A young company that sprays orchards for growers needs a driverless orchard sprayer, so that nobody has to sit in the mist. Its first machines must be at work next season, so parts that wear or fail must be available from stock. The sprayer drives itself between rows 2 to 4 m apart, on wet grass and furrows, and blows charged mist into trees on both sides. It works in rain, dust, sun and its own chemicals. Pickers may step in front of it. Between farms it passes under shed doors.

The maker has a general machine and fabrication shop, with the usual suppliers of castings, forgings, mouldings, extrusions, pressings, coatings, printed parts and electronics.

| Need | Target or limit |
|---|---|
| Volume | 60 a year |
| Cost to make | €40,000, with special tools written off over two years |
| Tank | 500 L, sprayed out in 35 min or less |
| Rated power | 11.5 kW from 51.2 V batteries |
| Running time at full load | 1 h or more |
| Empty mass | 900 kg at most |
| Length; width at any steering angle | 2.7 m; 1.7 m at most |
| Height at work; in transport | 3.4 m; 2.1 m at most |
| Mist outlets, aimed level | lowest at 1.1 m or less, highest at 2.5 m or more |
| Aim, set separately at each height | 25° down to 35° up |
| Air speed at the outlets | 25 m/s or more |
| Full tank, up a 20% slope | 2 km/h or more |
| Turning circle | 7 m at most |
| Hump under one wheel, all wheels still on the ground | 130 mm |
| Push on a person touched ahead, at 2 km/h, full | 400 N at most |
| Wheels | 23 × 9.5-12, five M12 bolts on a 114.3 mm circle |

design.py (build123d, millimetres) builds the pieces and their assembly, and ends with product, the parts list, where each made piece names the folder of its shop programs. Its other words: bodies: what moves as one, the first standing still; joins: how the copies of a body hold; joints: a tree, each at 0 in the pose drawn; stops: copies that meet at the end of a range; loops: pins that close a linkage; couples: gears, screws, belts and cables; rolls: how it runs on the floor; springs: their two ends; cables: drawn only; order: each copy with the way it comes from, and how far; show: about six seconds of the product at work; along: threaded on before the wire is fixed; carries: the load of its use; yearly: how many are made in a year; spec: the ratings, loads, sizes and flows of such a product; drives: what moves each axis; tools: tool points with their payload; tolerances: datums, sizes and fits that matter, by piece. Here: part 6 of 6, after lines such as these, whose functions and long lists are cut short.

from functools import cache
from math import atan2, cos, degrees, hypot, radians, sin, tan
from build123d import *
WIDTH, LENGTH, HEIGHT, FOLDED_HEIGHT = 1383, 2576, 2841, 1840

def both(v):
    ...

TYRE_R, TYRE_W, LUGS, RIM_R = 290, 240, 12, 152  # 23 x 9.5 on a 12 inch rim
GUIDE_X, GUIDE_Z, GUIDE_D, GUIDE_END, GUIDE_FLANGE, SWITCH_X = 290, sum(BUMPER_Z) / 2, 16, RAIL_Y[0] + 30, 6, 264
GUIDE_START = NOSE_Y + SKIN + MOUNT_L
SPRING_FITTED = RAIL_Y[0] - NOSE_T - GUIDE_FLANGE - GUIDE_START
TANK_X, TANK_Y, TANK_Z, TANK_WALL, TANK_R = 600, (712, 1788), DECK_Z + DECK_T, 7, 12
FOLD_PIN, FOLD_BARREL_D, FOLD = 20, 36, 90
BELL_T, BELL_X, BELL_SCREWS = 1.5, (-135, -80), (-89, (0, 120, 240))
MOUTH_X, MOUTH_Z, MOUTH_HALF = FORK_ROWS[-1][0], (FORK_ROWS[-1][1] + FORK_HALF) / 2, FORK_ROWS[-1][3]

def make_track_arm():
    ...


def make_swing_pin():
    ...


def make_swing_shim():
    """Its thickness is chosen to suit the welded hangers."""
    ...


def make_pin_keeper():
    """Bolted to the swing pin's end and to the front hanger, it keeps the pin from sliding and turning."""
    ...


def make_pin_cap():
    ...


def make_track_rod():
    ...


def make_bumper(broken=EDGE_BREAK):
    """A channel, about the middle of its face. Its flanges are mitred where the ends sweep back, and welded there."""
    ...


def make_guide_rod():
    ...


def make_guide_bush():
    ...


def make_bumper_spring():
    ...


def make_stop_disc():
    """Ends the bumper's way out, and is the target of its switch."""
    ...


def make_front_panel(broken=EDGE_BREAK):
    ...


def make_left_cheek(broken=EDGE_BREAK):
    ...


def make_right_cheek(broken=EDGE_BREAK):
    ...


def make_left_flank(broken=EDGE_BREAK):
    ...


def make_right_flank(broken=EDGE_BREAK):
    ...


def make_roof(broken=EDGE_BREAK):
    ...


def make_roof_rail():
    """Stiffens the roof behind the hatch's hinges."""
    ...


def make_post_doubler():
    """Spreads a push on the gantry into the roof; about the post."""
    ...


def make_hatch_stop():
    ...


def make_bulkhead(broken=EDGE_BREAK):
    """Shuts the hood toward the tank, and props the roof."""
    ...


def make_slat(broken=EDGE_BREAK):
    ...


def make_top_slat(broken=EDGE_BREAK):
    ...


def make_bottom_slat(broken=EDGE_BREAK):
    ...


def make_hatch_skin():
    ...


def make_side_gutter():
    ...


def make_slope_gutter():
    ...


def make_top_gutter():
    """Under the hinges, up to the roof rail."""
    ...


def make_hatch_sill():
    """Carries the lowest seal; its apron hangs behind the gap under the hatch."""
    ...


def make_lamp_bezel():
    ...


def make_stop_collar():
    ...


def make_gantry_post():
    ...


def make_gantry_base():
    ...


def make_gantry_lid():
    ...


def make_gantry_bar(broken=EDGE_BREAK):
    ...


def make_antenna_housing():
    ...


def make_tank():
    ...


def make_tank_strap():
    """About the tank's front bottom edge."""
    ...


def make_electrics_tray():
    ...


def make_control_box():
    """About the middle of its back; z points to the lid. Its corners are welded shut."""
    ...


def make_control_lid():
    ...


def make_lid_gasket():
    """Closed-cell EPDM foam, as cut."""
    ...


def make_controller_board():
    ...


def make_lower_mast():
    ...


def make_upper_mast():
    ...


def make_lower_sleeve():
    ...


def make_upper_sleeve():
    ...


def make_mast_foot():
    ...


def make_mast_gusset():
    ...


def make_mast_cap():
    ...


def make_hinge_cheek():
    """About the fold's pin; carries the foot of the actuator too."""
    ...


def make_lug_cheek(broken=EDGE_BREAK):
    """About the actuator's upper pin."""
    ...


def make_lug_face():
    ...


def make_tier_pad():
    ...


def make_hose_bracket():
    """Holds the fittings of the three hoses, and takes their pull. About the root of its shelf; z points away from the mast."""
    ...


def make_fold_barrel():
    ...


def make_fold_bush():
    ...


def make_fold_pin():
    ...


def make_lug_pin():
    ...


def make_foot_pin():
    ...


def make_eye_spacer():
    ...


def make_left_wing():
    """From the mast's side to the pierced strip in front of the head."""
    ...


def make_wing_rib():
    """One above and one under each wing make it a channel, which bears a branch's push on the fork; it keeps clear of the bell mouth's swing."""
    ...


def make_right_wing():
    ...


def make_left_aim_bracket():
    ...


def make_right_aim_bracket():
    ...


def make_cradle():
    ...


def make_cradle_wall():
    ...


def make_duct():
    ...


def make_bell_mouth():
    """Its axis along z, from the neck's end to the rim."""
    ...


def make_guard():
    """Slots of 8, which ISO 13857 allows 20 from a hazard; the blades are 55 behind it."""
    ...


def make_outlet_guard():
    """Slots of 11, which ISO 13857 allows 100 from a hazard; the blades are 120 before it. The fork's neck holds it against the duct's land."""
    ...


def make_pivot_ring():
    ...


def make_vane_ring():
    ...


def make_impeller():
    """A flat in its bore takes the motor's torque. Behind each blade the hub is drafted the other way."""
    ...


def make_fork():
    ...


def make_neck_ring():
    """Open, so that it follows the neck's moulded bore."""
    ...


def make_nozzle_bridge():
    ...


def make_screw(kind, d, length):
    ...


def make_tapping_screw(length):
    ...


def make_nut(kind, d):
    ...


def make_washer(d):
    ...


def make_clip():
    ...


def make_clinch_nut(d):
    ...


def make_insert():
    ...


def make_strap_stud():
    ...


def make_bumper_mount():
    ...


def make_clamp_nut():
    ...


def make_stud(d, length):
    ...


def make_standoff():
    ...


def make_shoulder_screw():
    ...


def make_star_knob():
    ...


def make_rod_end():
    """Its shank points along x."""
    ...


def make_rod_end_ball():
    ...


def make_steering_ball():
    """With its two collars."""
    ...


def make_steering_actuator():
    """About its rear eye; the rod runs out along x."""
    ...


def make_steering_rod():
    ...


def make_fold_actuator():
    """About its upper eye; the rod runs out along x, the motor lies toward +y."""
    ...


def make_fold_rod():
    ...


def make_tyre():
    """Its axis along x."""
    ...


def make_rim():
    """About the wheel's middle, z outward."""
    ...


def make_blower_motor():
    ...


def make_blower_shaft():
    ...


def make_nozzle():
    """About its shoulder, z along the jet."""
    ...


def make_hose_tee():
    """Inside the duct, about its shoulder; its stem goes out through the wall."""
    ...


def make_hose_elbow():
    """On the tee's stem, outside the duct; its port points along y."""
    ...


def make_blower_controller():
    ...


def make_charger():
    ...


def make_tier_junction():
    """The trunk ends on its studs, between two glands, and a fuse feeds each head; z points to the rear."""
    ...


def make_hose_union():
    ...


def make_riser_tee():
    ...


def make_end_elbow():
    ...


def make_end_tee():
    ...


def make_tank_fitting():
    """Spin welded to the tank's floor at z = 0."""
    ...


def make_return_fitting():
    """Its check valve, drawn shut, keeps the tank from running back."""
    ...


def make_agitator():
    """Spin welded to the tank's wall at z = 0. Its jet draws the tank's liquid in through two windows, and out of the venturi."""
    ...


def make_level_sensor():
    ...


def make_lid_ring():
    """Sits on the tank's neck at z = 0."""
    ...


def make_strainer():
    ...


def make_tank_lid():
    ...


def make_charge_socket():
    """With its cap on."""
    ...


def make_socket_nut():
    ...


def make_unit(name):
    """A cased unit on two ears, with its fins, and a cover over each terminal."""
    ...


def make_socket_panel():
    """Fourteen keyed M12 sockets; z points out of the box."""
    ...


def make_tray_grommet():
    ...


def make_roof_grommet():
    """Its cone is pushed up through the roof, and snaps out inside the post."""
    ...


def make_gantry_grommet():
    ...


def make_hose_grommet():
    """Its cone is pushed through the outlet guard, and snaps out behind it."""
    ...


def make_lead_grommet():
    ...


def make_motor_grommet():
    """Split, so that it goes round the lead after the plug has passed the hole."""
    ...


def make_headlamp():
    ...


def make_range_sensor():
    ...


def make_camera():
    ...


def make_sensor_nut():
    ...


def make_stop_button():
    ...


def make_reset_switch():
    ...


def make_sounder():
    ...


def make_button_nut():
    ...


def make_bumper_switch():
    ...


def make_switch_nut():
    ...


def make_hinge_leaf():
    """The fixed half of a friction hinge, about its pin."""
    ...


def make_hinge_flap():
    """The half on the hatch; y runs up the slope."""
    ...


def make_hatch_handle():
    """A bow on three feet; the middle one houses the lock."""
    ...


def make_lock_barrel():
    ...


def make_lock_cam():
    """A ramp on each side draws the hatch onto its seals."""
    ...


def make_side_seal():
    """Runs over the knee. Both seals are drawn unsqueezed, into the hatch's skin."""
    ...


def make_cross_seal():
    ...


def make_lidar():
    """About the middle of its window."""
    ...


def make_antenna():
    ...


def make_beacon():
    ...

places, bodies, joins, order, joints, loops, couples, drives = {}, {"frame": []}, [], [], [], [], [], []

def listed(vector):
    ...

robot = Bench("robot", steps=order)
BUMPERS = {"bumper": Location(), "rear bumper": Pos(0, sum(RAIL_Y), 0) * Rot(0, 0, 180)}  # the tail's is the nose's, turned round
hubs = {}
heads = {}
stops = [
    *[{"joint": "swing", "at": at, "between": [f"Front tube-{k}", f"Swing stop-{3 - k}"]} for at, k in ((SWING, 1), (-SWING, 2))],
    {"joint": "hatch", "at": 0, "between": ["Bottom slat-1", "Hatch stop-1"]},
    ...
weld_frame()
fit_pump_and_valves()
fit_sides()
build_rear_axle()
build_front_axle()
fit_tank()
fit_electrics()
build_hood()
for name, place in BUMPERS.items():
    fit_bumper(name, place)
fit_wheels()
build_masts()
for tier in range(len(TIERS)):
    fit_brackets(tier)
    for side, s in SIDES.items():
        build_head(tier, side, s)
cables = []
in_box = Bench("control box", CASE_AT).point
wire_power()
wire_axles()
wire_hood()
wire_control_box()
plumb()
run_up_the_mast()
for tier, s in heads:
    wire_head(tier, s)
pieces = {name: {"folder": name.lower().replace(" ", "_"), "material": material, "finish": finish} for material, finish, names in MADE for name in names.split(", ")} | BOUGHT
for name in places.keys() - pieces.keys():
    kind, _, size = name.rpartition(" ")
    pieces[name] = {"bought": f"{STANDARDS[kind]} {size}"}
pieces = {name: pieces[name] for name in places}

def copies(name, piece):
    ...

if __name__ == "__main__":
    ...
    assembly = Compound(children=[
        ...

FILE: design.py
        *copies("Track arm", make_track_arm()),  # Track arm
        *copies("Track rod", make_track_rod()),  # Track rod
        *copies("Thin nut M12", make_nut("Thin nut", 12)),  # Thin nut M12
        *copies("Rod end", make_rod_end()),  # Rod end
        *copies("Rod end ball", make_rod_end_ball()),  # Rod end ball
        *copies("Cap screw M12x35", make_screw("Cap screw", 12, 35)),  # Cap screw M12x35
        *copies("Steering actuator", make_steering_actuator()),  # Steering actuator
        *copies("Steering rod", make_steering_rod()),  # Steering rod
        *copies("Steering ball", make_steering_ball()),  # Steering ball
        *copies("Shoulder screw", make_shoulder_screw()),  # Shoulder screw
        *copies("Thin nut M16", make_nut("Thin nut", 16)),  # Thin nut M16
        *copies("Swing pin", make_swing_pin()),  # Swing pin
        *copies("Swing shim", make_swing_shim()),  # Swing shim
        *copies("Pin keeper", make_pin_keeper()),  # Pin keeper
        *copies("Pin cap", make_pin_cap()),  # Pin cap
        *copies("Bolt M10x20", make_screw("Bolt", 10, 20)),  # Bolt M10x20
        *copies("Tank", make_tank()),  # Tank
        *copies("Tank fitting", make_tank_fitting()),  # Tank fitting
        *copies("Level sensor", make_level_sensor()),  # Level sensor
        *copies("Return fitting", make_return_fitting()),  # Return fitting
        *copies("Agitator", make_agitator()),  # Agitator
        *copies("Lid ring", make_lid_ring()),  # Lid ring
        *copies("Strainer", make_strainer()),  # Strainer
        *copies("Tank lid", make_tank_lid()),  # Tank lid
        *copies("Tank strap", make_tank_strap()),  # Tank strap
        *copies("Strap stud", make_strap_stud()),  # Strap stud
        *copies("Electrics tray", make_electrics_tray()),  # Electrics tray
        *copies("Clinch nut M5", make_clinch_nut(5)),  # Clinch nut M5
        *copies("Tray grommet", make_tray_grommet()),  # Tray grommet
        *copies("Bulkhead", make_bulkhead()),  # Bulkhead
        *copies("Cap screw M6x10", make_screw("Cap screw", 6, 10)),  # Cap screw M6x10
        *copies("Control box", make_control_box()),  # Control box
        *copies("Standoff", make_standoff()),  # Standoff
        *copies("Controller board", make_controller_board()),  # Controller board
        *copies("Cap screw M3x6", make_screw("Cap screw", 3, 6)),  # Cap screw M3x6
        *copies("Computer", make_unit("Computer")),  # Computer
        *copies("Cap screw M5x10", make_screw("Cap screw", 5, 10)),  # Cap screw M5x10
        *copies("Converter", make_unit("Converter")),  # Converter
        *copies("Radio", make_unit("Radio")),  # Radio
        *copies("Safety relay", make_unit("Safety relay")),  # Safety relay
        *copies("Inertial sensor", make_unit("Inertial sensor")),  # Inertial sensor
        *copies("Socket panel", make_socket_panel()),  # Socket panel
        *copies("Control lid", make_control_lid()),  # Control lid
        *copies("Lid gasket", make_lid_gasket()),  # Lid gasket
        *copies("Button screw M5x8", make_screw("Button screw", 5, 8)),  # Button screw M5x8
        *copies("Isolator", make_unit("Isolator")),  # Isolator
        *copies("Main fuse", make_unit("Main fuse")),  # Main fuse
        *copies("Contactor", make_unit("Contactor")),  # Contactor
        *copies("Bus block", make_unit("Bus block")),  # Bus block
        *copies("Inverter", make_unit("Inverter")),  # Inverter
        *copies("Pump driver", make_unit("Pump driver")),  # Pump driver
        *copies("Guide bush", make_guide_bush()),  # Guide bush
        *copies("Bumper switch", make_bumper_switch()),  # Bumper switch
        *copies("Switch nut", make_switch_nut()),  # Switch nut
        *copies("Sounder", make_sounder()),  # Sounder
        *copies("Front panel", make_front_panel()),  # Front panel
        *copies("Hatch stop", make_hatch_stop()),  # Hatch stop
        *copies("Left cheek", make_left_cheek()),  # Left cheek
        *copies("Left flank", make_left_flank()),  # Left flank
        *copies("Right cheek", make_right_cheek()),  # Right cheek
        *copies("Right flank", make_right_flank()),  # Right flank
        *copies("Roof", make_roof()),  # Roof
        *copies("Top gutter", make_top_gutter()),  # Top gutter
        *copies("Slope gutter", make_slope_gutter()),  # Slope gutter
        *copies("Side gutter", make_side_gutter()),  # Side gutter
        *copies("Hatch sill", make_hatch_sill()),  # Hatch sill
        *copies("Roof rail", make_roof_rail()),  # Roof rail
        *copies("Post doubler", make_post_doubler()),  # Post doubler
        *copies("Gantry post", make_gantry_post()),  # Gantry post
        *copies("Gantry base", make_gantry_base()),  # Gantry base
        *copies("Gantry bar", make_gantry_bar()),  # Gantry bar
        *copies("Roof grommet", make_roof_grommet()),  # Roof grommet
        *copies("Gantry grommet", make_gantry_grommet()),  # Gantry grommet
        *copies("Lidar", make_lidar()),  # Lidar
        *copies("Button screw M4x8", make_screw("Button screw", 4, 8)),  # Button screw M4x8
        *copies("Antenna", make_antenna()),  # Antenna
        *copies("Beacon", make_beacon()),  # Beacon
        *copies("Antenna housing", make_antenna_housing()),  # Antenna housing
        *copies("Tapping screw 4.2x13", make_tapping_screw(13)),  # Tapping screw 4.2x13
        *copies("Gantry lid", make_gantry_lid()),  # Gantry lid
        *copies("Headlamp", make_headlamp()),  # Headlamp
        *copies("Lamp bezel", make_lamp_bezel()),  # Lamp bezel
        *copies("Button screw M4x6", make_screw("Button screw", 4, 6)),  # Button screw M4x6
        *copies("Range sensor", make_range_sensor()),  # Range sensor
        *copies("Sensor nut", make_sensor_nut()),  # Sensor nut
        *copies("Camera", make_camera()),  # Camera
        *copies("Stop collar", make_stop_collar()),  # Stop collar
        *copies("Stop button", make_stop_button()),  # Stop button
        *copies("Button nut", make_button_nut()),  # Button nut
        *copies("Charge socket", make_charge_socket()),  # Charge socket
        *copies("Socket nut", make_socket_nut()),  # Socket nut
        *copies("Reset switch", make_reset_switch()),  # Reset switch
        *copies("Side seal", make_side_seal()),  # Side seal
        *copies("Cross seal", make_cross_seal()),  # Cross seal
        *copies("Hinge leaf", make_hinge_leaf()),  # Hinge leaf
        *copies("Hinge flap", make_hinge_flap()),  # Hinge flap
        *copies("Hatch skin", make_hatch_skin()),  # Hatch skin
        *copies("Stud M5x12", make_stud(5, 12)),  # Stud M5x12
        *copies("Slat", make_slat()),  # Slat
        *copies("Top slat", make_top_slat()),  # Top slat
        *copies("Bottom slat", make_bottom_slat()),  # Bottom slat
        *copies("Hatch handle", make_hatch_handle()),  # Hatch handle
        *copies("Lock barrel", make_lock_barrel()),  # Lock barrel
        *copies("Lock cam", make_lock_cam()),  # Lock cam
        *copies("Washer M4", make_washer(4)),  # Washer M4
        *copies("Lock nut M5", make_nut("Lock nut", 5)),  # Lock nut M5
        *copies("Bumper", make_bumper()),  # Bumper
        *copies("Stud M6x8", make_stud(6, 8)),  # Stud M6x8
        *copies("Bumper mount", make_bumper_mount()),  # Bumper mount
        *copies("Guide rod", make_guide_rod()),  # Guide rod
        *copies("Bumper spring", make_bumper_spring()),  # Bumper spring
        *copies("Stop disc", make_stop_disc()),  # Stop disc
        *copies("Rim", make_rim()),  # Rim
        *copies("Tyre", make_tyre()),  # Tyre
        *copies("Bolt M12x20", make_screw("Bolt", 12, 20)),  # Bolt M12x20
        *copies("Mast foot", make_mast_foot()),  # Mast foot
        *copies("Lower mast", make_lower_mast()),  # Lower mast
        *copies("Lower sleeve", make_lower_sleeve()),  # Lower sleeve
        *copies("Mast gusset", make_mast_gusset()),  # Mast gusset
        *copies("Mast cap", make_mast_cap()),  # Mast cap
        *copies("Hinge cheek", make_hinge_cheek()),  # Hinge cheek
        *copies("Bolt M12x35", make_screw("Bolt", 12, 35)),  # Bolt M12x35
        *copies("Lock nut M12", make_nut("Lock nut", 12)),  # Lock nut M12
        *copies("Upper mast", make_upper_mast()),  # Upper mast
        *copies("Upper sleeve", make_upper_sleeve()),  # Upper sleeve
        *copies("Fold barrel", make_fold_barrel()),  # Fold barrel
        *copies("Lug cheek", make_lug_cheek()),  # Lug cheek
        *copies("Lug face", make_lug_face()),  # Lug face
        *copies("Fold bush", make_fold_bush()),  # Fold bush
        *copies("Fold pin", make_fold_pin()),  # Fold pin
        *copies("Fold actuator", make_fold_actuator()),  # Fold actuator
        *copies("Fold rod", make_fold_rod()),  # Fold rod
        *copies("Eye spacer", make_eye_spacer()),  # Eye spacer
        *copies("Lug pin", make_lug_pin()),  # Lug pin
        *copies("Clip", make_clip()),  # Clip
        *copies("Foot pin", make_foot_pin()),  # Foot pin
        *copies("Tier pad", make_tier_pad()),  # Tier pad
        *copies("Left wing", make_left_wing()),  # Left wing
        *copies("Wing rib", make_wing_rib()),  # Wing rib
        *copies("Left aim bracket", make_left_aim_bracket()),  # Left aim bracket
        *copies("Right wing", make_right_wing()),  # Right wing
        *copies("Right aim bracket", make_right_aim_bracket()),  # Right aim bracket
        *copies("Cap screw M10x110", make_screw("Cap screw", 10, 110)),  # Cap screw M10x110
        *copies("Lock nut M10", make_nut("Lock nut", 10)),  # Lock nut M10
        *copies("Tier junction", make_tier_junction()),  # Tier junction
        *copies("Hose bracket", make_hose_bracket()),  # Hose bracket
        *copies("Riser tee", make_riser_tee()),  # Riser tee
        *copies("Hose union", make_hose_union()),  # Hose union
        *copies("End elbow", make_end_elbow()),  # End elbow
        *copies("End tee", make_end_tee()),  # End tee
        *copies("Cradle", make_cradle()),  # Cradle
        *copies("Cradle wall", make_cradle_wall()),  # Cradle wall
        *copies("Clamp nut", make_clamp_nut()),  # Clamp nut
        *copies("Duct", make_duct()),  # Duct
        *copies("Lead grommet", make_lead_grommet()),  # Lead grommet
        *copies("Motor grommet", make_motor_grommet()),  # Motor grommet
        *copies("Pivot ring", make_pivot_ring()),  # Pivot ring
        *copies("Blower controller", make_blower_controller()),  # Blower controller
        *copies("Charger", make_charger()),  # Charger
        *copies("Hose tee", make_hose_tee()),  # Hose tee
        *copies("Hose elbow", make_hose_elbow()),  # Hose elbow
        *copies("Vane ring", make_vane_ring()),  # Vane ring
        *copies("Insert", make_insert()),  # Insert
        *copies("Blower motor", make_blower_motor()),  # Blower motor
        *copies("Blower shaft", make_blower_shaft()),  # Blower shaft
        *copies("Cap screw M4x12", make_screw("Cap screw", 4, 12)),  # Cap screw M4x12
        *copies("Impeller", make_impeller()),  # Impeller
        *copies("Button screw M4x10", make_screw("Button screw", 4, 10)),  # Button screw M4x10
        *copies("Bell mouth", make_bell_mouth()),  # Bell mouth
        *copies("Guard", make_guard()),  # Guard
        *copies("Outlet guard", make_outlet_guard()),  # Outlet guard
        *copies("Hose grommet", make_hose_grommet()),  # Hose grommet
        *copies("Fork", make_fork()),  # Fork
        *copies("Neck ring", make_neck_ring()),  # Neck ring
        *copies("Button screw M5x12", make_screw("Button screw", 5, 12)),  # Button screw M5x12
        *copies("Nozzle bridge", make_nozzle_bridge()),  # Nozzle bridge
        *copies("Nozzle", make_nozzle()),  # Nozzle
        *copies("Button screw M6x16", make_screw("Button screw", 6, 16)),  # Button screw M6x16
        *copies("Star knob", make_star_knob()),  # Star knob
        *copies("Cap screw M10x90", make_screw("Cap screw", 10, 90)),  # Cap screw M10x90
    ])

BLOWERS = [d["joint"] for d in drives if "blower" in d["joint"]]
HEAD_JOINTS = {head.name: tier for (tier, s), head in heads.items()}
product = {
    "name": "Orchard pest control robot",
    "yearly": 60,
    "pieces": pieces,
    "bodies": bodies,
    "joins": joins,
    "joints": joints,
    "stops": stops,
    "loops": loops,
    "couples": couples,
    "drives": drives,
    "rolls": {"along": [0, -1, 0], "wheels": [[wheel, f"Tyre-{k}"] for k, wheel in enumerate(hubs, 1)]},
    "springs": [{"copy": f"Bumper spring-{k}", "from": [bumper, listed((at * Pos(x, GUIDE_START, GUIDE_Z)).position)], "to": ["frame", listed((at * Pos(x, GUIDE_START + SPRING_FITTED, GUIDE_Z)).position)]}
                for k, (bumper, at, x) in enumerate([(bumper, at, x) for bumper, at in BUMPERS.items() for x in both(GUIDE_X)], 1)],
    "cables": cables,
    "order": order,
    "tolerances": {"together": [["Hub housing", "Knuckle web"], ["Hub housing", "Axle flange"]]},
    "tools": [{"on": "Tank-1", "at": [0, sum(TANK_Y) / 2, TANK_Z + 200], "payload_kg": 500}],
    "carries": [{"on": ["Tank deck-1"], "newtons": 4900}],
    "show": [
        {"move": {name: 10 * tier for name, tier in HEAD_JOINTS.items()}, "seconds": 1},
        {"move": {"roll": 900, "front left shaft": degrees(900 / TYRE_R), **{name: 1800 for name in BLOWERS}}, "seconds": 2, "steady": True},
        {"move": {"roll": 1200, "front left shaft": degrees(1200 / TYRE_R), "steer": 30, **{name: 2700 for name in BLOWERS}}, "seconds": 1},
        {"move": {"steer": 0, **{name: 0 for name in HEAD_JOINTS}}, "seconds": 1},
        {"move": {"fold": FOLD}, "seconds": 2},
    ],
    "spec": {"size": [LENGTH, WIDTH, HEIGHT], "grams": 783000, "volts": 51.2, "watts": 11500, "mates": [["Hub-1", "PCD 114.3"]],
             "flows": [{"of": "air", "in": listed(head.point(BELL_X[0] + 8, 0, 0)), "out": listed(head.point(MOUTH_X - 6, 0, z + 40 * z / abs(z))), "bore": 8} for head in [heads[2, 1]] for z in both(MOUTH_Z)]},
}
